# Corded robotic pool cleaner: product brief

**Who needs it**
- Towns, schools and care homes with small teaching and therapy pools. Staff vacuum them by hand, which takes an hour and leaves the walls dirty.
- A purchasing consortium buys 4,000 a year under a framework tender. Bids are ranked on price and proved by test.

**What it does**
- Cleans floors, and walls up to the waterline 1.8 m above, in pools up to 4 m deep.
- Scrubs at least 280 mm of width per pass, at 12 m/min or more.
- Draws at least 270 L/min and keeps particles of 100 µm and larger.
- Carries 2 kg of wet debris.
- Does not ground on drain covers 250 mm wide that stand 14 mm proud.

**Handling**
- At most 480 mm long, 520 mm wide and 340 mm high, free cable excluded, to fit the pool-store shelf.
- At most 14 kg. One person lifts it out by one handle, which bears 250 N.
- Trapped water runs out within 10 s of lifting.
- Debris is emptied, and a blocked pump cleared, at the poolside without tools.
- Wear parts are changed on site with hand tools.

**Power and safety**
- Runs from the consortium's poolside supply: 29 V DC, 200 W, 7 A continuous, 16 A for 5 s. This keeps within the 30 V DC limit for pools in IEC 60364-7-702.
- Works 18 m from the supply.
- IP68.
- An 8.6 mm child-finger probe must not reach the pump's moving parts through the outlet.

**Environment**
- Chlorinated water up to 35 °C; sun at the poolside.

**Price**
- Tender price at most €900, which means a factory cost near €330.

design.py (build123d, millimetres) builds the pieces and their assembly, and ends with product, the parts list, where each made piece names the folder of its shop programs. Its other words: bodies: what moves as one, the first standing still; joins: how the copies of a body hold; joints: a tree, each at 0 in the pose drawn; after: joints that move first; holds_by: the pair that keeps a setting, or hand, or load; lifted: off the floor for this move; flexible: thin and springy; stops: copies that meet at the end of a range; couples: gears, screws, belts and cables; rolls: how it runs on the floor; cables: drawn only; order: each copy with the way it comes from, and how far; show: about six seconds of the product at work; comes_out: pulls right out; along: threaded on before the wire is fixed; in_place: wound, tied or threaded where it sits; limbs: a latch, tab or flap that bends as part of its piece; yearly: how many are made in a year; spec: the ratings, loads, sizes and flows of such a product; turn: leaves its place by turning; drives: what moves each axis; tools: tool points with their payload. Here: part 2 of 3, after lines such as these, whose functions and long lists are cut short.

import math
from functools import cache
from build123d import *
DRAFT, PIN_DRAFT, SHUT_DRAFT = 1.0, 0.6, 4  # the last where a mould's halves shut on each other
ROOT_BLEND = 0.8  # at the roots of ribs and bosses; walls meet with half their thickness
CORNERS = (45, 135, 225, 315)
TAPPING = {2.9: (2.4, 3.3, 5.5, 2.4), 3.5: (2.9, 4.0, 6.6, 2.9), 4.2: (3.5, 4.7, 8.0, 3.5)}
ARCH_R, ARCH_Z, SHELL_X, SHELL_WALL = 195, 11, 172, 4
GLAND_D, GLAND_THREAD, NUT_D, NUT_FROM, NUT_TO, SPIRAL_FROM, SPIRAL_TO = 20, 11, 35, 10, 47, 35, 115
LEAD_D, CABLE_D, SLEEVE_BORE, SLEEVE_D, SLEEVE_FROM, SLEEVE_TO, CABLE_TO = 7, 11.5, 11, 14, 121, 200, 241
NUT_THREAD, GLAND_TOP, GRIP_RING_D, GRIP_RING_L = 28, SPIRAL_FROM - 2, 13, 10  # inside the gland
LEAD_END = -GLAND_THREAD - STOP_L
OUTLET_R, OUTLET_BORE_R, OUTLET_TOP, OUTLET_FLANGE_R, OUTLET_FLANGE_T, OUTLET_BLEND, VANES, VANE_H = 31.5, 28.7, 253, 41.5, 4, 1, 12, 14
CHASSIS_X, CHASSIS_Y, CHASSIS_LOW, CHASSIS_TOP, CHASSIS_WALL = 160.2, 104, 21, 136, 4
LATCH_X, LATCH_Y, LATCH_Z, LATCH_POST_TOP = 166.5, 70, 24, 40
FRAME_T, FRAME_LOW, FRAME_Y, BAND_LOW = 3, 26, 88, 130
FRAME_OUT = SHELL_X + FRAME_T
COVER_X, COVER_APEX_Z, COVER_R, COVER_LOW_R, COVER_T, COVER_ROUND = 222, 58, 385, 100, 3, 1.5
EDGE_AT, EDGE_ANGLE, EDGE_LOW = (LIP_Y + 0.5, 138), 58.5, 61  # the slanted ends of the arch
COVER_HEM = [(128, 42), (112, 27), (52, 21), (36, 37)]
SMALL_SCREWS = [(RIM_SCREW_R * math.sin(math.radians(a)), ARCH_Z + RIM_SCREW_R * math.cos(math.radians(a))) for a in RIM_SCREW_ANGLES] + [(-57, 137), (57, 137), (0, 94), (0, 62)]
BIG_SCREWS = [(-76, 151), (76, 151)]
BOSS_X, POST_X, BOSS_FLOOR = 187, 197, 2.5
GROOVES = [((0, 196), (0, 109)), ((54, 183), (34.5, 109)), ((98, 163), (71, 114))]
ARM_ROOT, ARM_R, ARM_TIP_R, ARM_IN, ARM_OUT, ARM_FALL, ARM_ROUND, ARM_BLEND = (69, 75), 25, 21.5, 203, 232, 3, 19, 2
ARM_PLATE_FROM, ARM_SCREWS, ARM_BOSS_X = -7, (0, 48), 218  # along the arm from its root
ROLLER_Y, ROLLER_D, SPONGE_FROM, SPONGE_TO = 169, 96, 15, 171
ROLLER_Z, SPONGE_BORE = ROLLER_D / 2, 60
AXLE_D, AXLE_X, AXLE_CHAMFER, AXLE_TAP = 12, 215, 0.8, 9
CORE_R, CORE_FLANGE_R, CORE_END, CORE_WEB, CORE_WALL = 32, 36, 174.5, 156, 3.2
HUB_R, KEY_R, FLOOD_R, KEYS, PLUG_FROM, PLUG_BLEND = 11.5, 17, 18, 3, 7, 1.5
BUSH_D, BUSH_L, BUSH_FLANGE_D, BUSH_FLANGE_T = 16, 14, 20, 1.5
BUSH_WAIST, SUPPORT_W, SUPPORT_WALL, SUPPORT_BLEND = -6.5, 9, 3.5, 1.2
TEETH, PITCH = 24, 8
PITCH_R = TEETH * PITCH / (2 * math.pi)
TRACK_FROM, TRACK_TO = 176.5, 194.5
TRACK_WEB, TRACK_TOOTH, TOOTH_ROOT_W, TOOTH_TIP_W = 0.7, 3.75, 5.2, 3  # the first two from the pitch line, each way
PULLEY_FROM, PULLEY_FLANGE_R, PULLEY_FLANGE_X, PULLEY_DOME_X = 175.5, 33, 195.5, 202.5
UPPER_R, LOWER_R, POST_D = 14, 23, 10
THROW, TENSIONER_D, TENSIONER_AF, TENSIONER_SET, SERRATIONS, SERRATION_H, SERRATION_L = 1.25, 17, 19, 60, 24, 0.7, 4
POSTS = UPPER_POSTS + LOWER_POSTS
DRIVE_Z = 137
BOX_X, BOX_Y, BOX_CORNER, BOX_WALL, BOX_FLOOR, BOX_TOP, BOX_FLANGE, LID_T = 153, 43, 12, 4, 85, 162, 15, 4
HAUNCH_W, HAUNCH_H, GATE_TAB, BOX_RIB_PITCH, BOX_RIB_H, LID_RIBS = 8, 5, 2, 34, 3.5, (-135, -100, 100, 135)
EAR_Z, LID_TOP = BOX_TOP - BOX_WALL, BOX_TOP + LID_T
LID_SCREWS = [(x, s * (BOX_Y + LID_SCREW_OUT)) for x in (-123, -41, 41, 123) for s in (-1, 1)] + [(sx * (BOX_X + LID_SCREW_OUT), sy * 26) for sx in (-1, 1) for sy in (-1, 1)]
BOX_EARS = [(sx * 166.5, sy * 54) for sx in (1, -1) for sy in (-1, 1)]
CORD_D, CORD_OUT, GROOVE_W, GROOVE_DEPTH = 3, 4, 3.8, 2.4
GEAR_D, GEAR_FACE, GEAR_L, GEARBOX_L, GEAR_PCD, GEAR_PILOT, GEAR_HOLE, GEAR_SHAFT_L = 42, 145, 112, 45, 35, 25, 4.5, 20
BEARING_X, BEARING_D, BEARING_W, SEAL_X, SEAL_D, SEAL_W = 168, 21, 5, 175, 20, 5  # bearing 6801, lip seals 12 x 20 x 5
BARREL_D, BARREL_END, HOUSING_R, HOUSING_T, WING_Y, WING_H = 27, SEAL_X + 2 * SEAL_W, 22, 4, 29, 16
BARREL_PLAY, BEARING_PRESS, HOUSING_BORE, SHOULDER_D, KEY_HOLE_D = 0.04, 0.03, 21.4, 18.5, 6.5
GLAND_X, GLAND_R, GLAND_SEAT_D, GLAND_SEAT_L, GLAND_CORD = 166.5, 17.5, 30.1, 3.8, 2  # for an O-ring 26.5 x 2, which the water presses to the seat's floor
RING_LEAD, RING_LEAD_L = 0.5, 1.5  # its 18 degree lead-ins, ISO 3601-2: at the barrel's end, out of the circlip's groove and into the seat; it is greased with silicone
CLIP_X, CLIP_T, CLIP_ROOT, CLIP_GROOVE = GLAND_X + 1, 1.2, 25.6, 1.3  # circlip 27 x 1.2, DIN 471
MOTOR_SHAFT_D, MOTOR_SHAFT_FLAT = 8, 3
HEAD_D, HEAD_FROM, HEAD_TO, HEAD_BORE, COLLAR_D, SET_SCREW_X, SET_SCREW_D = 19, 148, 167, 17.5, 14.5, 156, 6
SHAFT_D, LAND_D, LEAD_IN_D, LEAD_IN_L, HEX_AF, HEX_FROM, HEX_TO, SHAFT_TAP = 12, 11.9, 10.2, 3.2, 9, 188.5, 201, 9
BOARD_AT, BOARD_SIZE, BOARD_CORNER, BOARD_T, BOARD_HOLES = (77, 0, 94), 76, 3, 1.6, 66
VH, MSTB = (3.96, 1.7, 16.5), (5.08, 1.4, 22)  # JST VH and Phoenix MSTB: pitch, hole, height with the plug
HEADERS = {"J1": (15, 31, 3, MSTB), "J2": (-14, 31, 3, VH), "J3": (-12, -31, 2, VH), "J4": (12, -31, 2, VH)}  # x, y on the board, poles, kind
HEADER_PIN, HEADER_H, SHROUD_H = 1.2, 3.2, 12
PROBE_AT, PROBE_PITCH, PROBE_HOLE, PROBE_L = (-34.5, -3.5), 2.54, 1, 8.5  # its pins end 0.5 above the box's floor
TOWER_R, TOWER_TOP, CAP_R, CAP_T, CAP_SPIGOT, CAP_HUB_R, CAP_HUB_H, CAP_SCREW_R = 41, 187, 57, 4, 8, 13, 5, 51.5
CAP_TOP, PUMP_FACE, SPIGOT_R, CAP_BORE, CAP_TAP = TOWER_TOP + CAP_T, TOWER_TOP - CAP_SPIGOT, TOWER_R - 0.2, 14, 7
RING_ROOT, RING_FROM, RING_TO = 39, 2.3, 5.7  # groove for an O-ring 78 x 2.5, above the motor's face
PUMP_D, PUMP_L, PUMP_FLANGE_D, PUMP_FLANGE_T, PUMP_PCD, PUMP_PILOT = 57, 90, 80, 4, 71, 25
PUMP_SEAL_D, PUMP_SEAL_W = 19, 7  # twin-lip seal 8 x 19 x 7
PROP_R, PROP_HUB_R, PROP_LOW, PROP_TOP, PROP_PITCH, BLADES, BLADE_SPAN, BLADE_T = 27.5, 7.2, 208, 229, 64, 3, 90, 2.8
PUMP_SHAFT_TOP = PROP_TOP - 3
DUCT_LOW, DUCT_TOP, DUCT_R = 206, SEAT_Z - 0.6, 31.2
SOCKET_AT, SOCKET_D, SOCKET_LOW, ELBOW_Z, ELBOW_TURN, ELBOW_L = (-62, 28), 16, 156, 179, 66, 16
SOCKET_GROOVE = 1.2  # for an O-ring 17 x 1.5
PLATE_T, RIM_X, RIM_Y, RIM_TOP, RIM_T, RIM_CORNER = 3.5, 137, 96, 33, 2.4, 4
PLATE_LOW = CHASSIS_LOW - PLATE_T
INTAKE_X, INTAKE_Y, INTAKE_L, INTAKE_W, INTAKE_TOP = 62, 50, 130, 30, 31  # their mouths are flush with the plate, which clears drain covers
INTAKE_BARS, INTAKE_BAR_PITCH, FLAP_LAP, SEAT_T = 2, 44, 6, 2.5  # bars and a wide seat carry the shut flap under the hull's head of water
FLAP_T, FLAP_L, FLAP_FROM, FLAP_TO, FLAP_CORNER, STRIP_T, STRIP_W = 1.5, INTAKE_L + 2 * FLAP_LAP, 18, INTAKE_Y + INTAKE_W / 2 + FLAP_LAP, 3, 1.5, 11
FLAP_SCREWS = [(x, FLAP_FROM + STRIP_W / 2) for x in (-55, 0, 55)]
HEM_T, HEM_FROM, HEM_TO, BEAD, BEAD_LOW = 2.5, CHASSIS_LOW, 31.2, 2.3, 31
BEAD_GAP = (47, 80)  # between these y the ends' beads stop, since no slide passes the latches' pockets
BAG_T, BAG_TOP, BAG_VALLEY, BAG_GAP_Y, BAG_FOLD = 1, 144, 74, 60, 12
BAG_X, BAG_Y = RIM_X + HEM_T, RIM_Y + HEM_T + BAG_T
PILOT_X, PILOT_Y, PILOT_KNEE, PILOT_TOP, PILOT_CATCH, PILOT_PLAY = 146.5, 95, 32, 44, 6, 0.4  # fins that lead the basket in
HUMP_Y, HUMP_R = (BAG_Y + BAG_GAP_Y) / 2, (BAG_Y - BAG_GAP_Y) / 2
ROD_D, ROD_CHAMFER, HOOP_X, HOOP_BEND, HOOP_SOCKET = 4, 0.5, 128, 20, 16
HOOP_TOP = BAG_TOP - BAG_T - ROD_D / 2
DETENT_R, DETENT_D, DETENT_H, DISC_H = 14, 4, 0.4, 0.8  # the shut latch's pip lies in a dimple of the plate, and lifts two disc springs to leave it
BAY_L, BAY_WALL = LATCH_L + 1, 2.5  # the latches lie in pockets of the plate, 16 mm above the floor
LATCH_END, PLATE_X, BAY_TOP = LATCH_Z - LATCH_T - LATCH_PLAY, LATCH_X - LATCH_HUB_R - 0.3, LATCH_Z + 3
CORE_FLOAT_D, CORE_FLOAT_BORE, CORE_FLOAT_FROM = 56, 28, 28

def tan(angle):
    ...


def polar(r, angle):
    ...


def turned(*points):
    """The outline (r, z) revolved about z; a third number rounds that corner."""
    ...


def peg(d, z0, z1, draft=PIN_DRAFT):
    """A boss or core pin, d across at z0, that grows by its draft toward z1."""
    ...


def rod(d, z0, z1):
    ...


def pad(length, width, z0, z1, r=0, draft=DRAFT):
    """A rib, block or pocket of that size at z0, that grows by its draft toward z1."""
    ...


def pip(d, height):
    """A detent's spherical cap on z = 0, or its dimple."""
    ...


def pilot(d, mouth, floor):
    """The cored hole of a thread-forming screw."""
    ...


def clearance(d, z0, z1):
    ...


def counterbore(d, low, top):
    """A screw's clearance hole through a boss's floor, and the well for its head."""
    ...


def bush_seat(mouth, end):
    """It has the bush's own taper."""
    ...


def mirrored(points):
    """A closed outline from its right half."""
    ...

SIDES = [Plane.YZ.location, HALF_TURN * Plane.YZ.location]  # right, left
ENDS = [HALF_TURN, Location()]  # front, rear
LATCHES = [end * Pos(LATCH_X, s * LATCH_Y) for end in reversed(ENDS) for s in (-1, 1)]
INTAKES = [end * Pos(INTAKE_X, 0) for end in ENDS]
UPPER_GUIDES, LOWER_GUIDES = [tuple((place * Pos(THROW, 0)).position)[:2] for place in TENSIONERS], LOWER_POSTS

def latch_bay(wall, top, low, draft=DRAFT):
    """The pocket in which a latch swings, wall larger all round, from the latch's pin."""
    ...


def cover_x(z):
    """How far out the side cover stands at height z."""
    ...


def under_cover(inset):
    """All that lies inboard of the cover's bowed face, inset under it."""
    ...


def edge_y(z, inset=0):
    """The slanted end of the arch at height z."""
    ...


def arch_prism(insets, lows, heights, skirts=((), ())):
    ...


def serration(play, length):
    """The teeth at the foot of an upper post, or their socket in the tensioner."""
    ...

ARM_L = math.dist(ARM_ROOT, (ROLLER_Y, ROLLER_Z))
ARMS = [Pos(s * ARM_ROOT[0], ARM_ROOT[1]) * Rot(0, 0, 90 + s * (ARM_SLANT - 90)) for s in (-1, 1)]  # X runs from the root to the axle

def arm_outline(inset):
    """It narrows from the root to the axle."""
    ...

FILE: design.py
@cache
def arm_form(inset, past=0):
    with BuildPart() as arm:
        with BuildSketch(Plane.XY.offset(ARM_IN - past)):
            add(arm_outline(inset))
        extrude(amount=40, taper=DRAFT)
        split(bisect_by=Plane((0, 0, ARM_OUT - inset), z_dir=(tan(ARM_FALL), 0, 1)), keep=Keep.BOTTOM)
        fillet(arm.faces().sort_by(Axis.Z)[-1].edges(), ARM_ROUND - inset)
    return arm.part


@cache
def cover_prism():
    """The cover's outline, with its draft."""
    return arch_prism((0, 0.7), (EDGE_LOW, EDGE_LOW), (SHELL_X, COVER_X + 1), [[(y, z + more) for y, z in COVER_HEM] for more in (0, 0.7)])


def groove(a, b):
    """One ray of the fan: a round-nosed cut that runs out at both ends."""
    nose, deep = 6, 1.3
    middle = ((a[0] + b[0]) / 2, (a[1] + b[1]) / 2)
    with BuildPart() as cut:
        with BuildLine() as path:
            ThreePointArc(*[(x, z, cover_x(z) + nose + lift) for (x, z), lift in ((a, 0.3), (middle, -deep), (b, 0.15))])
        with BuildSketch(Plane(path.line @ 0, z_dir=path.line % 0, x_dir=(path.line % 0).cross(Vector(1, 0, 0)))):
            Circle(nose)
        sweep(path=path.line)
    return cut.part


ARM_BOSSES = [tuple((arm * Pos(s, 0)).position)[:2] for arm in ARMS for s in (*ARM_SCREWS, ARM_L)]
COVER_BOSSES = [(SMALL_SCREWS, 2.9, BOSS_X), (BIG_SCREWS, 4.2, BOSS_X), (POSTS, 4.2, POST_X), (ARM_BOSSES, 2.9, ARM_BOSS_X)]


def arm_blends():
    """The arms, blended into the cover's bowed face."""
    with BuildPart() as form:
        add(under_cover(0))
        with Locations(*ARMS):
            add(arm_form(0))
        fillet(form.edges(Select.NEW), ARM_BLEND)
    return form.part


@cache
def cover_form(inset):
    """The cover's plate and arms as a solid, inset under their skin."""
    with BuildPart() as form:
        add(cover_prism() & (under_cover(inset) if inset else arm_blends()))
        if not inset:
            fillet([e for e in form.edges() if e.bounding_box().min.Z > BOSS_X and e.center().Y > BAND_LOW], COVER_ROUND)
        with Locations(*ARMS):
            add(arm_form(inset))
    return form.part


def cover_skirts():
    with BuildPart() as skirts:
        for s in (1, -1):
            for z, wall, less in ((ARM_IN, 2.8, 0), (COVER_X, 3.4, 0.25)):
                with BuildSketch(Plane.XY.offset(z)):
                    top, low = BAND_LOW - 0.25 + less, ARM_ROOT[1]
                    Polygon(*[(s * edge_y(h, inset), h) for h, inset in ((top, -1), (low, -1), (low, wall), (top, wall))], align=None)
            loft(ruled=True)
        add(cover_prism() & under_cover(COVER_T / 2), mode=Mode.INTERSECT)
    return skirts.part


def make_side_cover():
    with BuildPart() as cover:
        add(cover_form(0))
        add(cover_prism() & under_cover(COVER_T), mode=Mode.SUBTRACT)
        add(cover_skirts())
        fillet(cover.edges(Select.NEW).sort_by(SortBy.LENGTH)[-2:], COVER_T / 2)
        with Locations(*ARMS):
            add(arm_form(COVER_T, 1), mode=Mode.SUBTRACT)
        with BuildPart(mode=Mode.PRIVATE) as bosses:
            add([Pos(*place) * peg(TAPPING[d][2] + 3.6, low, ARM_OUT) for places, d, low in COVER_BOSSES for place in places])
            add(cover_form(COVER_T / 2), mode=Mode.INTERSECT)
        add(bosses.part)
        add([Pos(*place) * counterbore(d, low, ARM_OUT + 1) for places, d, low in COVER_BOSSES for place in places], mode=Mode.SUBTRACT)
        add([groove((s * y0, z0), (s * y1, z1)) for (y0, z0), (y1, z1) in GROOVES for s in ((1, -1) if y0 else (1,))], mode=Mode.SUBTRACT)
    return cover.part


def make_arm_plate():
    """Closes an arm from the inside and carries the axle's end."""
    with BuildPart() as plate:
        with BuildSketch(Plane.XY.offset(ARM_IN)):
            add(arm_outline(COVER_T + 0.35))
            with Locations((ARM_PLATE_FROM - ARM_R, 0)):
                Rectangle(2 * ARM_R, 2 * ARM_R, mode=Mode.SUBTRACT)
        extrude(amount=3)
        with Locations((ARM_L / 2, 0)):  # rib
            add(pad(ARM_L - 4, 2, ARM_IN + 11, ARM_IN + 2))
        with Locations(*[(s, 0) for s in ARM_SCREWS]):
            add(peg(7, ARM_BOSS_X, ARM_IN + 2))
            add(pilot(2.9, ARM_BOSS_X, ARM_IN), mode=Mode.SUBTRACT)
        with Locations((ARM_L, 0)):
            add(peg(18, ARM_BOSS_X, ARM_IN + 2))
            add(turned((0, ARM_IN), (AXLE_D / 2 + 0.9, ARM_IN), (AXLE_D / 2 + 0.18, ARM_IN + 0.8), (AXLE_D / 2 + 0.07, AXLE_X), (1.7, AXLE_X), (1.7, ARM_BOSS_X), (0, ARM_BOSS_X)), mode=Mode.SUBTRACT)
    return plate.part


# ---------------------------------------------------------------- rollers and tracks
KEY_PLACES = [polar(KEY_R, 360 * k / KEYS) for k in range(KEYS)]
FLOOD_HOLES = [polar(FLOOD_R, 360 * (k + 0.5) / KEYS) for k in range(KEYS)]
KEY_X = PULLEY_FROM + 3


def make_roller_core():
    bore = CORE_R - CORE_WALL
    with BuildPart() as core:
        add(turned((0, SPONGE_FROM), (CORE_R, SPONGE_FROM), (CORE_R, SPONGE_TO), (CORE_FLANGE_R, SPONGE_TO + 0.1), (CORE_FLANGE_R, CORE_END), (0, CORE_END)))
        add(peg(2 * bore, SPONGE_FROM, CORE_WEB, -0.52), mode=Mode.SUBTRACT)
        chamfer(core.edges().group_by(Axis.Z)[0].sort_by(SortBy.RADIUS)[0], ROOT_BLEND)  # clears the blend at the plug's spigot
        add(peg(2 * bore - 1, CORE_END, CORE_WEB + 3, -DRAFT), mode=Mode.SUBTRACT)
        add(peg(2 * HUB_R, CORE_END, CORE_WEB + 3))
        with PolarLocations((HUB_R + bore) / 2, KEYS):  # ribs that stay the bosses
            add(pad(bore - HUB_R + 1.5, 2.4, CORE_END - 0.5, CORE_WEB + 3, draft=PIN_DRAFT))
        add(bush_seat(CORE_END, CORE_WEB), mode=Mode.SUBTRACT)
        with Locations(*KEY_PLACES):  # bosses that key the pulley
            add(peg(6.6, KEY_X, CORE_WEB + 3))
            add(pilot(2.9, KEY_X, CORE_WEB + 3), mode=Mode.SUBTRACT)
        with Locations(*FLOOD_HOLES):
            add(rod(9, CORE_WEB, CORE_WEB + 3), mode=Mode.SUBTRACT)
    return core.part


def make_roller_plug():
    spigot, web, end = CORE_R - CORE_WALL - 0.06, SPONGE_FROM - 3, SPONGE_FROM + 12
    with BuildPart() as plug:
        add(turned((0, PLUG_FROM), (HUB_R - 0.1, PLUG_FROM), (HUB_R, web, PLUG_BLEND), (CORE_FLANGE_R - 3, web, PLUG_BLEND), (CORE_FLANGE_R - 2.8, PLUG_FROM), (CORE_FLANGE_R - 0.15, PLUG_FROM), (CORE_FLANGE_R, SPONGE_FROM),
                   (spigot, SPONGE_FROM, ROOT_BLEND), (spigot - 0.1, end - 1), (spigot - 0.8, end), (spigot - 2.4, end), (spigot - 2.6, SPONGE_FROM, PLUG_BLEND), (HUB_R, SPONGE_FROM, PLUG_BLEND),
                   (HUB_R - 0.1, PLUG_FROM + BUSH_L), (0, PLUG_FROM + BUSH_L)))
        add(bush_seat(PLUG_FROM, end), mode=Mode.SUBTRACT)
        with Locations(*FLOOD_HOLES):
            add(rod(7, web, SPONGE_FROM), mode=Mode.SUBTRACT)
    return plug.part


def make_sponge_sleeve():
    return turned((SPONGE_BORE / 2, SPONGE_FROM), (ROLLER_D / 2, SPONGE_FROM), (ROLLER_D / 2, SPONGE_TO), (SPONGE_BORE / 2, SPONGE_TO))


def make_roller_float():
    return turned((CORE_FLOAT_BORE / 2, CORE_FLOAT_FROM), (CORE_FLOAT_D / 2, CORE_FLOAT_FROM), (CORE_FLOAT_D / 2, CORE_WEB), (CORE_FLOAT_BORE / 2, CORE_WEB))


def make_bush():  # its flange keeps it captive behind a pulley or the roller support
    waist, seat, taper = AXLE_D / 2 + 0.18, BUSH_D / 2 + 0.045, BUSH_L * tan(PIN_DRAFT)
    bore = waist + taper / 2
    return turned((waist, BUSH_WAIST), (bore, -BUSH_L), (seat - taper - 0.3, -BUSH_L), (seat - taper + 0.01, -BUSH_L + 0.8), (seat, 0), (BUSH_FLANGE_D / 2, 0), (BUSH_FLANGE_D / 2, BUSH_FLANGE_T),
                  (bore + 0.4, BUSH_FLANGE_T), (bore, BUSH_FLANGE_T - 0.4))


def tapped(d, core, mouth, depth, drilled):
    """A tapped blind hole from z = mouth, downward if depth is negative: thread, tap drill and drill point."""
    way = math.copysign(1, depth)
    return turned((0, mouth), (d / 2, mouth), (d / 2, mouth + depth), (core / 2, mouth + depth), (core / 2, mouth + way * drilled), (0, mouth + way * (drilled + 0.3 * core)))


def make_axle():
    with BuildPart() as axle:
        Cylinder(AXLE_D / 2, 2 * AXLE_X)
        chamfer(axle.edges().filter_by(GeomType.CIRCLE), AXLE_CHAMFER)
        for s in (1, -1):
            add(tapped(3, 2.5, s * AXLE_X, -s * AXLE_TAP, AXLE_TAP + 2), mode=Mode.SUBTRACT)
    return axle.part


def toothed_rim(z0, z1):
    """The pulleys' S8M teeth, with a gap on +X; they taper toward z0."""
    with BuildPart() as rim:
        for z, less in ((z0, (z1 - z0) * tan(PIN_DRAFT)), (z1, 0)):
            tip, root = PITCH_R - TRACK_WEB - less, PITCH_R - TRACK_TOOTH - 0.05 - less
            mouth, floor = TOOTH_ROOT_W / 2 + 0.1 + less, TOOTH_TIP_W / 2 + 0.1 + less
            gap = [(tip, -mouth), (root, -floor), (root, floor), (tip, mouth)]
            with BuildSketch(Plane.XY.offset(z)):
                Polygon(*[polar(r, 360 * k / TEETH + math.degrees(w / r)) for k in range(TEETH) for r, w in gap], align=None)
        loft(ruled=True)
    return rim.part


PULLEY_RIM_R = PITCH_R - TRACK_TOOTH - 2.4


def make_roller_pulley():
    with BuildPart() as pulley:
        add(toothed_rim(PULLEY_FROM, PULLEY_FLANGE_X))
        with BuildSketch(Plane.XZ):
            with BuildLine():
                rim = Polyline((HUB_R, PULLEY_DOME_X), (0, PULLEY_DOME_X), (0, PULLEY_FLANGE_X), (PULLEY_FLANGE_R, PULLEY_FLANGE_X), (PULLEY_FLANGE_R, PULLEY_FLANGE_X + 1.5))
                RadiusArc(rim @ 1, rim @ 0, -70)
            make_face()
        revolve(axis=Axis.Z)
        hub = AXLE_D / 2 + 3
        add(turned((hub, PULLEY_FROM), (PULLEY_RIM_R, PULLEY_FROM), (PULLEY_RIM_R - 0.3, PULLEY_FLANGE_X + 1), (hub + 0.3, PULLEY_DOME_X - 3)), mode=Mode.SUBTRACT)
        add(rod(2 * hub + 1, PULLEY_FROM, CORE_END + BUSH_FLANGE_T + 0.3), mode=Mode.SUBTRACT)
        add(peg(AXLE_D + 0.6, PULLEY_DOME_X, PULLEY_FROM), mode=Mode.SUBTRACT)
        with Locations(*KEY_PLACES):
            add(peg(10.4, PULLEY_FROM, PULLEY_FLANGE_X + 4))
            add(rod(6.85, PULLEY_FROM, KEY_X), mode=Mode.SUBTRACT)
            add(counterbore(2.9, KEY_X, PULLEY_DOME_X), mode=Mode.SUBTRACT)
    return pulley.part


DRIVE_PULLEY_FACE, PULLEY_BLEND = HEX_TO + 3, 1


def make_drive_pulley():  # a cup over the cartridge's end, so that the track pulls close to the bearing
    web, hub = PULLEY_FLANGE_X - 1, HEX_AF + 7
    with BuildPart() as pulley:
        add(toothed_rim(PULLEY_FROM, PULLEY_FLANGE_X))
        add(rod(2 * PULLEY_FLANGE_R, PULLEY_FLANGE_X, PULLEY_FLANGE_X + 2))
        fillet(pulley.faces().filter_by(Plane.XY).sort_by(Axis.Z)[1].inner_wires()[0].edges(), ROOT_BLEND)  # between teeth and flange, short of the track's edge
        add(peg(hub, DRIVE_PULLEY_FACE, web))
        fillet(pulley.edges(Select.NEW), PULLEY_BLEND)
        add(turned((0, PULLEY_FROM), (PULLEY_RIM_R, PULLEY_FROM), (PULLEY_RIM_R - 0.2, web, PULLEY_BLEND), (hub / 2 + 0.06, web, PULLEY_BLEND), (hub / 2, HEX_FROM + 0.2), (0, HEX_FROM + 0.2)), mode=Mode.SUBTRACT)
        with PolarLocations((PULLEY_RIM_R + hub / 2) / 2, 6):
            add(pad(PULLEY_RIM_R - hub / 2 + 1, 1.8, HEX_FROM + 0.5, web + 0.5, draft=PIN_DRAFT))
        with BuildSketch(Plane.XY.offset(HEX_TO)):
            RegularPolygon(HEX_AF / 2 + 0.03, 6, major_radius=False)
        extrude(amount=HEX_FROM - HEX_TO, taper=-0.5, mode=Mode.SUBTRACT)
        add(rod(5.5, HEX_TO, DRIVE_PULLEY_FACE), mode=Mode.SUBTRACT)
    return pulley.part


GUIDE_FROM, LOWER_TO, UPPER_TO = FRAME_OUT + 1.3, POST_X - 0.3, TRACK_TO + 0.2
TENSIONER_HEAD, TENSIONER_TO = UPPER_TO + 0.3, LOWER_TO


def guide_wheel(r, bore, to, wall):
    middle = (GUIDE_FROM + to) / 2
    half = [(bore + 0.1, GUIDE_FROM), (bore + wall - 0.1, GUIDE_FROM), (bore + wall, middle - 1.3, wall / 2), (r - wall - 0.1, middle - 1.3, wall / 2), (r - wall, GUIDE_FROM), (r - 0.12, GUIDE_FROM)]
    return turned((bore, middle), *half, (r, middle), *[(x, 2 * middle - z, *blend) for x, z, *blend in reversed(half)])


def make_upper_guide():
    return guide_wheel(UPPER_R, TENSIONER_D / 2 + 0.05, UPPER_TO, 1.7)


def make_lower_guide():
    return guide_wheel(LOWER_R, POST_D / 2 + 0.15, LOWER_TO, 2.5)


def make_tensioner():  # drawn off its serration, turned by its hexagon and pushed home; the cover then traps it
    with BuildPart() as eccentric:
        with Locations((THROW, 0)):
            add(peg(TENSIONER_D, TENSIONER_HEAD, FRAME_OUT + 1, -0.5))
        with BuildSketch(Plane.XY.offset(TENSIONER_HEAD)):
            with Locations((THROW, 0)):
                RegularPolygon(TENSIONER_AF / 2, 6, major_radius=False)
        extrude(amount=TENSIONER_TO - TENSIONER_HEAD)
        add(peg(POST_D - 0.2, POST_X, FRAME_OUT, 0.5), mode=Mode.SUBTRACT)
        add(serration(0.1, SERRATION_L + 0.5), mode=Mode.SUBTRACT)
    return eccentric.part


# the wheels that the track runs round, anticlockwise: centre and pitch radius, negative where it runs on its lugs
TRACK_WHEELS = [((0, DRIVE_Z), PITCH_R), (UPPER_GUIDES[0], -UPPER_R - TRACK_TOOTH), ((-ROLLER_Y, ROLLER_Z), PITCH_R), (LOWER_GUIDES[0], LOWER_R + TRACK_TOOTH),
                (LOWER_GUIDES[1], LOWER_R + TRACK_TOOTH), ((ROLLER_Y, ROLLER_Z), PITCH_R), (UPPER_GUIDES[1], -UPPER_R - TRACK_TOOTH)]


@cache
def track_runs():
    """For each wheel: centre, radius, the bearing of the outward normal where the track arrives, its wrap, and the straight that follows."""
    pairs = list(zip(TRACK_WHEELS, TRACK_WHEELS[1:] + TRACK_WHEELS[:1]))
    leaves = [math.atan2(b[1] - a[1], b[0] - a[0]) - math.acos((p - q) / math.dist(a, b)) for (a, p), (b, q) in pairs]
    return [(a, p, leaves[k - 1], math.copysign(1, p) * (leaves[k] - leaves[k - 1]) % math.tau * abs(p), math.sqrt(math.dist(a, b) ** 2 - (p - q) ** 2)) for k, ((a, p), (b, q)) in enumerate(pairs)]


TRACK_L = sum(wrap + straight for *_, wrap, straight in track_runs())
TRACK_TEETH = round(TRACK_L / PITCH)


def track_point(s, out):
    """The point s along the pitch line from the top of the drive pulley, and out from it."""
    s = (s + track_runs()[0][3] / 2) % TRACK_L
    for (x, y), r, bearing, wrap, straight in track_runs():
        if s <= wrap + straight + 1e-9:
            a, along = bearing + min(s, wrap) / r, max(s - wrap, 0)
            return (x + (r + out) * math.cos(a) - along * math.sin(a), y + (r + out) * math.sin(a) + along * math.cos(a))
        s -= wrap + straight


def pulley_phase(y):
    """The angle at which a gap of the roller pulley at y takes a tooth of the track."""
    x, z = max((track_point(k * TRACK_L / TRACK_TEETH, 0) for k in range(TRACK_TEETH)), key=lambda p: p[0] * y)
    return math.degrees(math.atan2(z - ROLLER_Z, x - y))


def make_track():
    tooth = [(-TOOTH_ROOT_W / 2, TRACK_WEB), (-TOOTH_TIP_W / 2, TRACK_TOOTH), (TOOTH_TIP_W / 2, TRACK_TOOTH), (TOOTH_ROOT_W / 2, TRACK_WEB)]
    with BuildPart() as track:
        with BuildSketch(Plane.XY.offset(TRACK_FROM)):
            for side, mode in ((1, Mode.ADD), (-1, Mode.SUBTRACT)):
                Polygon(*[track_point(k * TRACK_L / TRACK_TEETH + s, side * out) for k in range(TRACK_TEETH) for s, out in tooth], align=None, mode=mode)
        extrude(amount=TRACK_TO - TRACK_FROM)
    return track.part


# ---------------------------------------------------------------- cable entry
def make_gland_body():
    with BuildPart() as body:
        with BuildSketch():
            RegularPolygon(17, 6, major_radius=False, rotation=30)
        extrude(amount=NUT_FROM)
        add(rod(GLAND_D, -GLAND_THREAD, 0))
        add(rod(NUT_THREAD, NUT_FROM, GLAND_TOP))
        add(rod(LEAD_D + 1, -GLAND_THREAD, GLAND_TOP), mode=Mode.SUBTRACT)
        add(rod(GRIP_RING_D, GLAND_TOP - GRIP_RING_L, GLAND_TOP), mode=Mode.SUBTRACT)
    return body.part

def make_gland_nut():
    with BuildPart() as nut:
        add(turned((NUT_THREAD / 2, NUT_FROM), (NUT_D / 2 + 0.5, NUT_FROM), (NUT_D / 2, NUT_TO - 2), (NUT_D / 2 - 2, NUT_TO), (6.5, NUT_TO), (6.5, SPIRAL_FROM), (NUT_THREAD / 2, SPIRAL_FROM)))
        with PolarLocations(NUT_D / 2 + 4.2, 12):
            add(rod(10, NUT_FROM + 4, NUT_TO), mode=Mode.SUBTRACT)
    return nut.part


def make_strain_relief():
    bore, turns, start, end = LEAD_D / 2, 8, NUT_TO + 3, SPIRAL_TO - 7
    with BuildPart() as spiral:
        add(turned((bore, GLAND_TOP), (11, GLAND_TOP), (11, SPIRAL_FROM), (6.5, SPIRAL_FROM), (6.5, start), (4.3, start), (4.3, end), (5.9, end), (5.9, SPIRAL_TO), (bore, SPIRAL_TO)))
        pitch = (end - start - 4.5) / turns
        with BuildPart(mode=Mode.PRIVATE) as coil:
            with BuildLine() as path:
                Helix(pitch, pitch / 2, 5, (0, 0, start + 2.2))
            with BuildSketch(Plane.XZ):
                with Locations((0, start + 2.2)):
                    Polygon((3.9, -2), (6.4, -1.4), (6.4, 1.4), (3.9, 2), align=None)
            sweep(path=path.line, is_frenet=True)
        add([Pos(0, 0, k * pitch / 2) * Rot(0, 0, 180 * k) * coil.part for k in range(2 * turns)])
    return spiral.part


def make_cable_sleeve():
    return turned((SLEEVE_BORE / 2, SLEEVE_FROM), (SLEEVE_D / 2, SLEEVE_FROM), (SLEEVE_D / 2, SLEEVE_TO), (SLEEVE_BORE / 2, SLEEVE_TO))


def make_floating_cable():
    return turned((0, LEAD_END), (LEAD_D / 2, LEAD_END), (LEAD_D / 2, SLEEVE_FROM), (CABLE_D / 2, SLEEVE_FROM), (CABLE_D / 2, CABLE_TO), (0, CABLE_TO))


# ---------------------------------------------------------------- motor unit
DRIVES = [side * Pos(0, DRIVE_Z) for side in SIDES]
BOARD_SCREWS = [(BOARD_AT[0] + sx * BOARD_HOLES / 2, sy * BOARD_HOLES / 2) for sx in (-1, 1) for sy in (-1, 1)]
CAP_SCREWS = [polar(CAP_SCREW_R, a) for a in CORNERS]
PUMP_SCREWS = [polar(PUMP_PCD / 2, a - 45) for a in CORNERS]
GEAR_SCREWS = [polar(GEAR_PCD / 2, a) for a in CORNERS]


def box_ring(out, z0, z1, draft=0):
    """The box's plan, out from its inner wall."""
    return pad(2 * (BOX_X + out), 2 * (BOX_Y + out), z0, z1, BOX_CORNER + out, draft)


def box_tub(out):
    """The box as a solid, out from its inside."""
    with BuildPart() as tub:
        add(box_ring(out, BOX_TOP, BOX_FLOOR - out, -DRAFT))
        fillet(tub.edges().group_by(Axis.Z)[0], BOX_WALL / 2 + out)
    return tub.part


def make_motor_box():
    wing_low, seat = DRIVE_Z - WING_H / 2 - 0.1, GLAND_X - GLAND_SEAT_L
    with BuildPart() as box:
        add(box_tub(BOX_WALL))
        with GridLocations(BOX_RIB_PITCH, 0, 9, 1):  # ribs that keep the bag off the floor
            add(pad(2.4, 2 * BOX_Y, BOX_FLOOR - BOX_WALL - BOX_RIB_H, BOX_FLOOR, 1))
        fillet(box.edges(Select.NEW), ROOT_BLEND)
        add(box_ring(BOX_FLANGE, BOX_TOP, EAR_Z, -DRAFT))
        add(box_ring(BOX_WALL - 0.5, EAR_Z - HAUNCH_H, EAR_Z, math.degrees(math.atan2(HAUNCH_W, HAUNCH_H))))  # haunch: a full wall under the seal's groove
        fillet(box.edges(Select.NEW).group_by(Axis.Z)[0], BOX_WALL / 2)
        with Locations(*[(x - math.copysign(9.5, x), y - math.copysign(5, y)) for x, y in BOX_EARS]):
            add(pad(28, 22, BOX_TOP, EAR_Z, 4, -DRAFT))
        with Locations((0, BOX_Y + BOX_FLANGE)):  # tab that keeps the gate's scar off the sealing flange
            add(pad(12, 2 * GATE_TAB, BOX_TOP, EAR_Z, 1, -DRAFT))
        with Locations(*LID_SCREWS):
            add(peg(7.4, BOX_TOP - 15, EAR_Z))
        with Locations(*[Pos(x, y) * Rot(0, 0, (90 - math.copysign(90, x)) if abs(x) > BOX_X else math.copysign(90, y)) * Pos(-5, 0) for x, y in LID_SCREWS]):  # their gussets
            add(pad(6, 2.4, BOX_TOP - 14.5, EAR_Z, draft=PIN_DRAFT))
        with Locations(*DRIVES):
            add(peg(2 * GLAND_R, GLAND_X, BOX_X + 1))
        add(box_tub(0), mode=Mode.SUBTRACT)
        add(box_ring(CORD_OUT + GROOVE_W / 2, BOX_TOP - GROOVE_DEPTH, BOX_TOP) - box_ring(CORD_OUT - GROOVE_W / 2, BOX_TOP - GROOVE_DEPTH, BOX_TOP), mode=Mode.SUBTRACT)
        with Locations(*DRIVES):  # bore for the cartridge, and its O-ring's seat
            add(turned((0, BOX_X - 2), (BARREL_D / 2, BOX_X - 2), (BARREL_D / 2, seat), (GLAND_SEAT_D / 2, seat), (GLAND_SEAT_D / 2, GLAND_X - RING_LEAD_L), (GLAND_SEAT_D / 2 + RING_LEAD, GLAND_X), (0, GLAND_X)), mode=Mode.SUBTRACT)
        with Locations(*[end * Pos(0, s * (WING_Y - 3)) for end in ENDS for s in (-1, 1)]):  # stepped ribs: the cartridge's wings stop on them and lay its torque on them
            for face, top in ((GEAR_FACE, wing_low), (GEAR_FACE + HOUSING_T + 0.2, wing_low + WING_H)):
                with Locations(((face + BOX_X + 1) / 2, 0)):
                    add(pad(BOX_X + 1 - face, 2.6, top, BOX_FLOOR, draft=0.5))
        with Locations(*BOARD_SCREWS):
            add(peg(6.7, BOARD_AT[2], BOX_FLOOR))
            add(pilot(2.9, BOARD_AT[2], BOX_FLOOR - 0.7), mode=Mode.SUBTRACT)
        with Locations(*LID_SCREWS):
            add(pilot(3.5, BOX_TOP, BOX_TOP - 13), mode=Mode.SUBTRACT)
        with Locations(*BOX_EARS):
            add(peg(TAPPING[3.5][1], EAR_Z, BOX_TOP), mode=Mode.SUBTRACT)
    return box.part


def make_lid_seal():
    with BuildPart() as cord:
        with BuildSketch(Plane.XY.offset(BOX_TOP - GROOVE_DEPTH / 2), mode=Mode.PRIVATE) as line:
            RectangleRounded(2 * (BOX_X + CORD_OUT), 2 * (BOX_Y + CORD_OUT), BOX_CORNER + CORD_OUT)
        path = line.sketch.wire()
        with BuildSketch(Plane(path @ 0, z_dir=path % 0)):
            Circle(CORD_D / 2)
        sweep(path=path)
    return cord.part


def make_box_lid():
    with BuildPart() as lid:
        add(box_ring(BOX_FLANGE, BOX_TOP, LID_TOP, -DRAFT))
        add(box_ring(-0.3, BOX_TOP, BOX_TOP - 3, -3) - box_ring(-2.7, BOX_TOP, BOX_TOP - 3, 3) - rod(2 * TOWER_R + 14, BOX_TOP - 3, BOX_TOP))
        add(peg(2 * TOWER_R + 7.4, TOWER_TOP, LID_TOP - 1))
        fillet(lid.edges(Select.NEW), LID_T / 2)
        with Locations(*[(x, 0) for x in LID_RIBS]):
            add(pad(2.2, 2 * (BOX_Y + BOX_WALL), LID_TOP + 5, LID_TOP))
        with PolarLocations(CAP_SCREW_R - 5, 4, 45):
            add(pad(6, 3, TOWER_TOP - 1, LID_TOP))
        with Locations(*CAP_SCREWS):
            add(peg(8.6, TOWER_TOP, LID_TOP))
            add(pilot(4.2, TOWER_TOP, LID_TOP), mode=Mode.SUBTRACT)
        add(turned((0, BOX_TOP), (TOWER_R - 0.15, BOX_TOP), (TOWER_R + 0.07, TOWER_TOP - 1), (TOWER_R + 0.6, TOWER_TOP), (0, TOWER_TOP)), mode=Mode.SUBTRACT)
        with Locations(*LID_SCREWS):
            add(peg(TAPPING[3.5][1], BOX_TOP, LID_TOP), mode=Mode.SUBTRACT)
        with Locations(SOCKET_AT):
            add(peg(SOCKET_D + 0.3, BOX_TOP, LID_TOP), mode=Mode.SUBTRACT)  # M16 panel socket
    return lid.part


CAP_HUB_TOP = CAP_TOP + CAP_HUB_H
CAP_BREAK = 0.5


def make_pump_cap():
    c = CAP_BREAK
    with BuildPart() as cap:
        add(turned((0, PUMP_FACE), (SPIGOT_R - c, PUMP_FACE), (SPIGOT_R, PUMP_FACE + 2 * c), (SPIGOT_R, TOWER_TOP), (CAP_R, TOWER_TOP), (CAP_R, CAP_TOP - c), (CAP_R - c, CAP_TOP),
                   (CAP_HUB_R, CAP_TOP), (CAP_HUB_R, CAP_HUB_TOP - c), (CAP_HUB_R - c, CAP_HUB_TOP), (0, CAP_HUB_TOP)))
        add(rod(2 * CAP_R, PUMP_FACE + RING_FROM, PUMP_FACE + RING_TO) - rod(2 * RING_ROOT, PUMP_FACE, CAP_TOP), mode=Mode.SUBTRACT)
        add(turned((0, PUMP_FACE), (PUMP_PILOT / 2 + c, PUMP_FACE), (PUMP_PILOT / 2, PUMP_FACE + c), (PUMP_PILOT / 2, PUMP_FACE + 2.5), (CAP_BORE / 2, PUMP_FACE + 2.5), (CAP_BORE / 2, CAP_HUB_TOP - PUMP_SEAL_W),
                   (PUMP_SEAL_D / 2, CAP_HUB_TOP - PUMP_SEAL_W), (PUMP_SEAL_D / 2, CAP_HUB_TOP - c), (PUMP_SEAL_D / 2 + c, CAP_HUB_TOP), (0, CAP_HUB_TOP)), mode=Mode.SUBTRACT)
        with Locations(*CAP_SCREWS):
            add(clearance(4.2, TOWER_TOP, CAP_TOP), mode=Mode.SUBTRACT)
        with Locations(*PUMP_SCREWS):
            add(tapped(4, 3.3, PUMP_FACE, CAP_TAP + 0.5, CAP_TAP + 2), mode=Mode.SUBTRACT)
    return cap.part


def flatted(d, z0, z1, flat_from):
    """A motor's shaft with its flat toward +Y."""
    with BuildPart() as shaft:
        add(rod(d, z0, z1))
        with Locations((0, MOTOR_SHAFT_FLAT, flat_from)):
            Box(2 * d, d, z1 - flat_from, align=(Align.CENTER, Align.MIN, Align.MIN), mode=Mode.SUBTRACT)
    return shaft.part


def make_pump_motor():
    low, flange = PUMP_FACE - PUMP_L, PUMP_FACE - PUMP_FLANGE_T
    with BuildPart() as motor:
        add(turned((0, low), (PUMP_D / 2 - 3, low), (PUMP_D / 2, low + 3), (PUMP_D / 2, flange - 8), (PUMP_D / 2 - 1, flange - 7), (PUMP_D / 2 - 1, flange), (PUMP_FLANGE_D / 2, flange), (PUMP_FLANGE_D / 2, PUMP_FACE),
                   (PUMP_PILOT / 2 - 0.03, PUMP_FACE), (PUMP_PILOT / 2 - 0.03, PUMP_FACE + 2), (0, PUMP_FACE + 2)))
        add(rod(MOTOR_SHAFT_D + 0.06, low + 5, PUMP_FACE + 2), mode=Mode.SUBTRACT)
        with Locations(*PUMP_SCREWS):
            add(rod(4.5, flange, PUMP_FACE), mode=Mode.SUBTRACT)
    return motor.part


def make_pump_rotor():
    with BuildPart() as rotor:
        add(flatted(MOTOR_SHAFT_D, PUMP_FACE - PUMP_L + 5, PUMP_SHAFT_TOP, PROP_LOW - 1))
        add(rod(4, PUMP_SHAFT_TOP - 10, PUMP_SHAFT_TOP), mode=Mode.SUBTRACT)
    return rotor.part


def blade(under, over, first=0, last=BLADE_SPAN, root=PROP_HUB_R - 1, tip=PROP_R):
    """What lies between under and over one blade's screw surface, from one angle to another."""
    with BuildPart() as form:
        for k in range(7):
            angle = first + (last - first) * k / 6
            z = PROP_LOW + 3 + PROP_PITCH * angle / 360
            with BuildSketch(Plane.XZ.rotated((0, 0, -angle))):
                Polygon((root, z + under), (tip, z + under), (tip, z + over), (root, z + over), align=None)
        loft()
    return form.part


def under_blade():
    """What lies under one blade; its sides lean outward from the blade's lower edges, for the mould's halves to shut on."""
    reach = PROP_R + 6
    leading, trailing = [(3 + PROP_PITCH * angle / 360 - BLADE_T / 2) * tan(SHUT_DRAFT) for angle in (0, BLADE_SPAN)]
    with BuildPart() as form:
        with BuildSketch(Plane.XY.offset(PROP_LOW)):
            with Locations((-trailing, leading)):
                Rectangle(reach, reach, align=(Align.MIN, Align.MAX))
        extrude(amount=PROP_TOP - PROP_LOW, taper=SHUT_DRAFT)
        add(blade(PROP_LOW - PROP_TOP - 5, 0, -15, BLADE_SPAN + 15, PROP_HUB_R - 1.5, 1.5 * reach), mode=Mode.INTERSECT)
    return form.part


def make_propeller():
    with BuildPart() as propeller:
        add(peg(2 * PROP_HUB_R - 0.8, PROP_TOP, PROP_LOW, DRAFT))
        with PolarLocations(0, BLADES):
            add(blade(-BLADE_T / 2, BLADE_T / 2))
            add(under_blade() & peg(2 * PROP_HUB_R + 0.3, PROP_LOW, PROP_TOP))  # under a blade the hub's draft runs the other way
        with BuildSketch(Plane.XY.offset(PUMP_SHAFT_TOP)):
            Circle(MOTOR_SHAFT_D / 2 + 0.02)
            split(bisect_by=Plane.XZ.offset(-MOTOR_SHAFT_FLAT - 0.02))
        extrude(amount=PROP_LOW - PUMP_SHAFT_TOP, taper=-PIN_DRAFT, mode=Mode.SUBTRACT)
        add(rod(4.4, PUMP_SHAFT_TOP, PROP_TOP), mode=Mode.SUBTRACT)
    return propeller.part


def make_pump_duct():
    with BuildPart() as duct:
        add(peg(2 * DUCT_R - 0.3, DUCT_TOP, DUCT_LOW))
        with PolarLocations((CAP_SCREW_R + DUCT_R) / 2, 4, 45):
            add(pad(CAP_SCREW_R - DUCT_R + 3, 10, DUCT_LOW + 3, DUCT_LOW))
        with Locations(*CAP_SCREWS):
            add(turned((0, CAP_TOP), (6.6, CAP_TOP), (6.9, DUCT_LOW), (6.85, DUCT_LOW + 3), (0, DUCT_LOW + 3)))
            add(counterbore(4.2, CAP_TOP, DUCT_LOW + 3), mode=Mode.SUBTRACT)
        add(turned((0, DUCT_LOW), (OUTLET_BORE_R + 1.2, DUCT_LOW), (OUTLET_BORE_R - 0.1, DUCT_LOW + 2), (OUTLET_BORE_R - 0.3, DUCT_TOP), (0, DUCT_TOP)), mode=Mode.SUBTRACT)
    return duct.part


def make_gearmotor():
    back, joint, r = GEAR_FACE - GEAR_L, GEAR_FACE - GEARBOX_L, GEAR_D / 2
    with BuildPart() as motor:
        add(turned((0, back), (r - 2, back), (r, back + 2), (r, joint - 2), (r - 1, joint - 2), (r - 1, joint), (r, joint), (r, GEAR_FACE), (0, GEAR_FACE)))
        add(rod(GEAR_PILOT - 0.02, GEAR_FACE, GEAR_FACE + 2))
        add(rod(15, back - 2, back))
        add(rod(MOTOR_SHAFT_D + 0.06, GEAR_FACE - 20, GEAR_FACE + 2), mode=Mode.SUBTRACT)
        with Locations(*GEAR_SCREWS):
            add(rod(4, GEAR_FACE - 8, GEAR_FACE), mode=Mode.SUBTRACT)
    return motor.part


def make_gearmotor_shaft():
    return flatted(MOTOR_SHAFT_D - 0.02, GEAR_FACE - 20, GEAR_FACE + GEAR_SHAFT_L, GEAR_FACE + 5)


HOUSING_BREAK, BARREL_R, PILOT_END, SHOULDER_X = 0.5, (BARREL_D - BARREL_PLAY) / 2, GEAR_FACE + 2.3, BEARING_X + BEARING_W
# the housing's bores, from the gearmotor's face to the bearing's shoulder: r, z
HOUSING_BORES = [(GEAR_PILOT / 2 + 0.3, GEAR_FACE), (GEAR_PILOT / 2, GEAR_FACE + 0.3), (GEAR_PILOT / 2, PILOT_END), (HOUSING_BORE / 2, PILOT_END), (HOUSING_BORE / 2, BEARING_X - 1.5),
                 ((BEARING_D - BEARING_PRESS) / 2, BEARING_X - 0.5), ((BEARING_D - BEARING_PRESS) / 2, SHOULDER_X), (SHOULDER_D / 2, SHOULDER_X), (SHOULDER_D / 2, SEAL_X)]


def housing_flange():
    with BuildPart() as flange:
        with BuildSketch(Plane.XY.offset(GEAR_FACE)):
            Circle(HOUSING_R)
            RectangleRounded(2 * WING_Y, WING_H, 1)
        extrude(amount=HOUSING_T, taper=PIN_DRAFT)
        with Locations(*GEAR_SCREWS):
            add(peg(GEAR_HOLE, GEAR_FACE, GEAR_FACE + HOUSING_T), mode=Mode.SUBTRACT)
    return flange.part


def make_bearing_housing():
    c = HOUSING_BREAK
    with BuildPart() as housing:
        add(housing_flange())
        add(turned((0, GEAR_FACE), (BARREL_R, GEAR_FACE), (BARREL_R, BARREL_END - RING_LEAD_L), (BARREL_R - RING_LEAD, BARREL_END), (0, BARREL_END)))
        add(turned((0, GEAR_FACE), *HOUSING_BORES, (SEAL_D / 2, SEAL_X), (SEAL_D / 2, BARREL_END - 2 * c), (SEAL_D / 2 + c, BARREL_END), (0, BARREL_END)), mode=Mode.SUBTRACT)
        add(turned((BARREL_R, CLIP_X - RING_LEAD_L), (BARREL_R - RING_LEAD, CLIP_X), (CLIP_ROOT / 2, CLIP_X), (CLIP_ROOT / 2, CLIP_X + CLIP_GROOVE), (BARREL_R, CLIP_X + CLIP_GROOVE)), mode=Mode.SUBTRACT)
        with Locations(Pos(0, 0, SET_SCREW_X) * Rot(-90, 0, 0)):  # the set screw goes in here, on the O-ring's dry side
            add(rod(KEY_HOLE_D, 0, BARREL_D), mode=Mode.SUBTRACT)
    return housing.part


SHAFT_BREAK, LAND_X = 0.5, SHOULDER_X + 0.5
# the shank from the collar outward: the bearing's seat, the seals' land, which the bearing passes freely, and a 15 degree lead-in for their lips: r, z
SHANK = [(SHAFT_D / 2, BEARING_X), (SHAFT_D / 2, LAND_X), (LAND_D / 2, LAND_X + 0.5), (LAND_D / 2, HEX_FROM - LEAD_IN_L), (LEAD_IN_D / 2, HEX_FROM)]


def make_drive_shaft():
    c, r = SHAFT_BREAK, LEAD_IN_D / 2
    with BuildPart() as shaft:
        add(turned((0, HEAD_FROM), (HEAD_D / 2 - c, HEAD_FROM), (HEAD_D / 2, HEAD_FROM + c), (HEAD_D / 2, HEAD_TO - c), (HEAD_D / 2 - c, HEAD_TO), (COLLAR_D / 2, HEAD_TO), (COLLAR_D / 2, BEARING_X),
                   *SHANK, (r, HEX_TO - 3 * c), (r - 2 * c, HEX_TO), (0, HEX_TO)))
        with BuildSketch(Plane.XY.offset(HEX_FROM)):
            Circle(SHAFT_D)
            RegularPolygon(HEX_AF / 2, 6, major_radius=False, mode=Mode.SUBTRACT)
        extrude(amount=HEX_TO - HEX_FROM, mode=Mode.SUBTRACT)
        bore = MOTOR_SHAFT_D / 2
        add(turned((0, HEAD_FROM), (bore + c, HEAD_FROM), (bore, HEAD_FROM + c), (bore, HEAD_FROM + HEAD_BORE), (0, HEAD_FROM + HEAD_BORE)), mode=Mode.SUBTRACT)
        add(tapped(5, 4.2, HEX_TO, -SHAFT_TAP, SHAFT_TAP + 3), mode=Mode.SUBTRACT)
        with Locations(Pos(0, 0, SET_SCREW_X) * Rot(-90, 0, 0)):
            add(rod(SET_SCREW_D, 0, HEAD_D), mode=Mode.SUBTRACT)
    return shaft.part


def make_control_board():
    with BuildPart() as board:
        with BuildSketch():
            RectangleRounded(BOARD_SIZE, BOARD_SIZE, BOARD_CORNER)
            with GridLocations(BOARD_HOLES, BOARD_HOLES, 2, 2):
                Circle(3.2 / 2, mode=Mode.SUBTRACT)
            for x, y, poles, (pitch, hole, _) in HEADERS.values():
                with Locations((x, y)), GridLocations(pitch, 0, poles, 1):
                    Circle(hole / 2, mode=Mode.SUBTRACT)
            with Locations(PROBE_AT), GridLocations(0, PROBE_PITCH, 1, 2):
                Circle(PROBE_HOLE / 2, mode=Mode.SUBTRACT)
        extrude(amount=BOARD_T)
    return board.part


def header(poles):
    """A JST VH header: its base, its pins and the wall that keys the plug."""
    pitch = VH[0]
    with BuildPart() as part:
        Box(poles * pitch, 8.5, HEADER_H, align=(Align.CENTER, Align.CENTER, Align.MIN))
        with Locations((0, 3.5, 0)):
            Box(poles * pitch - 2, 1.5, 9.4, align=(Align.CENTER, Align.CENTER, Align.MIN))
        with GridLocations(pitch, 0, poles, 1):
            add(rod(HEADER_PIN, -3.5, HEADER_H + 7.5))
    return part.part


def plug(poles):
    pitch, _, height = VH
    with BuildPart() as part:
        with Locations((0, -0.75, HEADER_H)):
            Box(poles * pitch, 7, height - HEADER_H, align=(Align.CENTER, Align.CENTER, Align.MIN))
        with Locations((0, 3.5, 9.4)):
            Box(4, 1.5, 5, align=(Align.CENTER, Align.CENTER, Align.MIN))
        with GridLocations(pitch, 0, poles, 1):
            add(rod(HEADER_PIN, HEADER_H, HEADER_H + 8.5), mode=Mode.SUBTRACT)
    return part.part


def make_supply_header():
    """A shroud whose offset pocket keys the plug."""
    with BuildPart() as part:
        with Locations((0, 0.5)):
            add(pad(3 * MSTB[0] + 2, 8.6, 0, SHROUD_H, draft=0))
            add(pad(3 * MSTB[0], 5.6, HEADER_H, SHROUD_H, draft=0), mode=Mode.SUBTRACT)
        with GridLocations(MSTB[0], 0, 3, 1):
            add(rod(HEADER_PIN, -3.5, SHROUD_H - 1))
    return part.part


def make_supply_plug():
    with BuildPart() as part:
        with Locations((0, 0.5)):
            add(pad(3 * MSTB[0] - 0.2, 5.4, HEADER_H, SHROUD_H + 0.3, draft=0))
        with Locations((0, -0.5)):
            add(pad(3 * MSTB[0], 15, SHROUD_H + 0.3, MSTB[2], draft=0))
        with GridLocations(MSTB[0], 0, 3, 1):
            add(rod(HEADER_PIN, HEADER_H, SHROUD_H), mode=Mode.SUBTRACT)
    return part.part


def make_leak_probe():
    """A pin header under the board."""
    with BuildPart() as part:
        add(pad(PROBE_PITCH, 2 * PROBE_PITCH, -2.5, 0, draft=0))
        with GridLocations(0, PROBE_PITCH, 1, 2):
            add(rod(0.8, -PROBE_L, 3))
    return part.part


def make_box_socket():
    groove = LID_TOP + SOCKET_GROOVE
    return turned((0, SOCKET_LOW), (SOCKET_D / 2, SOCKET_LOW), (SOCKET_D / 2, groove), (10.1, groove), (10.1, LID_TOP), (11.5, LID_TOP), (11.5, LID_TOP + 2.5), (5.5, LID_TOP + 2.5), (5.5, LID_TOP + 7), (0, LID_TOP + 7))


def make_elbow_plug():
    with BuildPart() as elbow:
        add(turned((5.3, LID_TOP + 2.5), (8.5, LID_TOP + 2.5), (8.5, LID_TOP + 8), (7, LID_TOP + 9), (7, ELBOW_Z + 5), (5.5, ELBOW_Z + 6.5), (0, ELBOW_Z + 6.5), (0, LID_TOP + 7), (5.3, LID_TOP + 7)))
        with Locations(Pos(0, 0, ELBOW_Z) * Rot(0, 90, 0)):
            add(peg(9.5, ELBOW_L, 0, 2))
    return elbow.part


# ---------------------------------------------------------------- filter basket
HOOP_SOCKETS = [(sx * (HOOP_X + 0.3), sy * HUMP_Y) for sx in (-1, 1) for sy in (-1, 1)]  # they spread the sprung legs, which grip with 6 N


THROAT_L, THROAT_W = FLAP_L - 2 * SEAT_T, INTAKE_W + 2 * (FLAP_LAP - SEAT_T)


def pilot_fin(reach):
    """A fin along X that ends at reach; its sloped top leads the basket into the chassis."""
    with BuildPart() as fin:
        with Locations((reach - 5, 0)):
            add(pad(10, 2.4, CHASSIS_LOW, PILOT_TOP, draft=-PIN_DRAFT))
        split(bisect_by=Plane((reach - 0.1, 0, PILOT_KNEE), z_dir=(PILOT_TOP - PILOT_KNEE, 0, PILOT_CATCH)), keep=Keep.BOTTOM)
    return fin.part


def make_bottom_plate():
    with BuildPart() as plate:
        add(pad(2 * PLATE_X, 2 * CHASSIS_Y, CHASSIS_LOW, PLATE_LOW, 3, -DRAFT))
        with BuildSketch(Plane.XY.offset(BEAD_LOW)):  # bead: the hem is squeezed under it, and the chassis keeps it there
            RectangleRounded(2 * (RIM_X + BEAD), 2 * (RIM_Y + BEAD), 1)
            with GridLocations(0, sum(BEAD_GAP), 1, 2):
                Rectangle(2 * PLATE_X, BEAD_GAP[1] - BEAD_GAP[0], mode=Mode.SUBTRACT)
        extrude(amount=RIM_TOP - BEAD_LOW)
        add(pad(2 * RIM_X, 2 * RIM_Y, RIM_TOP, CHASSIS_LOW, RIM_CORNER, PIN_DRAFT))
        add(pad(2 * (RIM_X - RIM_T), 2 * (RIM_Y - RIM_T), RIM_TOP, CHASSIS_LOW, RIM_CORNER - RIM_T, -PIN_DRAFT), mode=Mode.SUBTRACT)
        with Locations(*[end * Pos(0, s * PILOT_Y) for end in ENDS for s in (-1, 1)]):
            add(pilot_fin(CHASSIS_X - CHASSIS_WALL - PILOT_PLAY))
        with Locations(*[end * Pos(s * PILOT_X, 0) * Rot(0, 0, 90) for end in ENDS for s in (-1, 1)]):
            add(pilot_fin(CHASSIS_Y - CHASSIS_WALL - PILOT_PLAY))
        with Locations(*LATCHES):
            add(latch_bay(BAY_WALL, BAY_TOP, CHASSIS_LOW) & Pos(-LATCH_X, 0) * pad(2 * PLATE_X, 2 * CHASSIS_Y, CHASSIS_LOW, BAY_TOP, draft=-DRAFT))
            add(latch_bay(0, LATCH_Z, PLATE_LOW), mode=Mode.SUBTRACT)
            add(Pos(-DETENT_R, 0, LATCH_Z) * pip(DETENT_D + 0.2, DETENT_H + 0.05), mode=Mode.SUBTRACT)
        add(pad(2 * RIM_X - 2, 2, CHASSIS_LOW + 8, CHASSIS_LOW))
        with Locations(*HOOP_SOCKETS):
            add(peg(8.5, CHASSIS_LOW + HOOP_SOCKET, CHASSIS_LOW))
            add(peg(ROD_D + 0.2, CHASSIS_LOW, CHASSIS_LOW + HOOP_SOCKET), mode=Mode.SUBTRACT)
        with Locations(*INTAKES):
            with Locations((0, (FLAP_FROM + FLAP_TO) / 2)):
                add(pad(FLAP_L, FLAP_TO - FLAP_FROM, INTAKE_TOP, CHASSIS_LOW, FLAP_CORNER))
            with Locations((0, INTAKE_Y)):
                add(pad(THROAT_L, THROAT_W, INTAKE_TOP - SEAT_T, PLATE_LOW, 1.5), mode=Mode.SUBTRACT)
                add(pad(INTAKE_L, INTAKE_W, INTAKE_TOP, INTAKE_TOP - SEAT_T, 2.5), mode=Mode.SUBTRACT)
                with GridLocations(INTAKE_BAR_PITCH, 0, INTAKE_BARS, 1):
                    add(pad(2.6, THROAT_W + 1, INTAKE_TOP - 6, INTAKE_TOP))
            with Locations((0, FLAP_FROM + 6.75)):
                add(pad(THROAT_L, 8.5, INTAKE_TOP - SEAT_T, PLATE_LOW, 1), mode=Mode.SUBTRACT)
            with Locations(*FLAP_SCREWS):
                add(peg(6.8, CHASSIS_LOW, INTAKE_TOP - 1))
                add(pilot(2.9, INTAKE_TOP, CHASSIS_LOW + 2), mode=Mode.SUBTRACT)
    return plate.part


def flap_blank(far, thickness, z):
    with BuildPart() as blank:
        with BuildSketch(Plane.XY.offset(z)):
            with Locations((0, (FLAP_FROM + far) / 2)):
                RectangleRounded(FLAP_L, far - FLAP_FROM, FLAP_CORNER)
            with Locations(*FLAP_SCREWS):
                Circle(TAPPING[2.9][1] / 2, mode=Mode.SUBTRACT)
        extrude(amount=thickness)
    return blank.part


def make_intake_flap():
    return flap_blank(FLAP_TO, FLAP_T, INTAKE_TOP)


def make_flap_strip():
    return flap_blank(FLAP_FROM + STRIP_W, STRIP_T, INTAKE_TOP + FLAP_T)


def make_cage_hoop():
    with BuildPart() as hoop:
        with BuildLine(Plane.XZ) as path:
            FilletPolyline((-HOOP_X, CHASSIS_LOW), (-HOOP_X, HOOP_TOP), (HOOP_X, HOOP_TOP), (HOOP_X, CHASSIS_LOW), radius=HOOP_BEND)
        with BuildSketch(Plane.XY.offset(CHASSIS_LOW)):
            with Locations((-HOOP_X, 0)):
                Circle(ROD_D / 2)
        sweep(path=path.line)
        chamfer(hoop.edges().group_by(Axis.Z)[0], ROD_CHAMFER)
    return hoop.part


def bag_outline(inset=0):
    """Two humps with a valley that clears the motor box."""
    waist = BAG_TOP - HUMP_R
    with BuildSketch() as outline:
        Polygon(*mirrored([(BAG_Y - inset, HEM_FROM), (BAG_Y - inset, waist), (BAG_GAP_Y + inset, waist), (BAG_GAP_Y + inset, BAG_VALLEY - inset)]), align=None)
        fillet([v for v in outline.vertices() if HEM_FROM < v.Y < waist], BAG_FOLD + inset)
        with Locations((-HUMP_Y, waist), (HUMP_Y, waist)):
            Circle(HUMP_R - inset)
    return outline.sketch


def make_bag_body():
    with BuildPart() as cloth:
        with BuildSketch(Plane.YZ):
            add(bag_outline())
            add(bag_outline(BAG_T), mode=Mode.SUBTRACT)
        extrude(amount=BAG_X, both=True)
    return cloth.part


def make_bag_side():
    with BuildPart() as cloth:
        with BuildSketch():
            add(bag_outline())
        extrude(amount=BAG_T, dir=(0, 0, 1))
    return cloth.part


def make_bag_elastic():  # it is sewn right into the bag's corners
    with BuildPart() as band:
        add(pad(2 * BAG_X, 2 * (RIM_Y + HEM_T), HEM_FROM, HEM_TO, draft=0))
        add(pad(2 * RIM_X - 0.3, 2 * RIM_Y - 0.3, HEM_FROM, HEM_TO, RIM_CORNER, 0), mode=Mode.SUBTRACT)
    return band.part
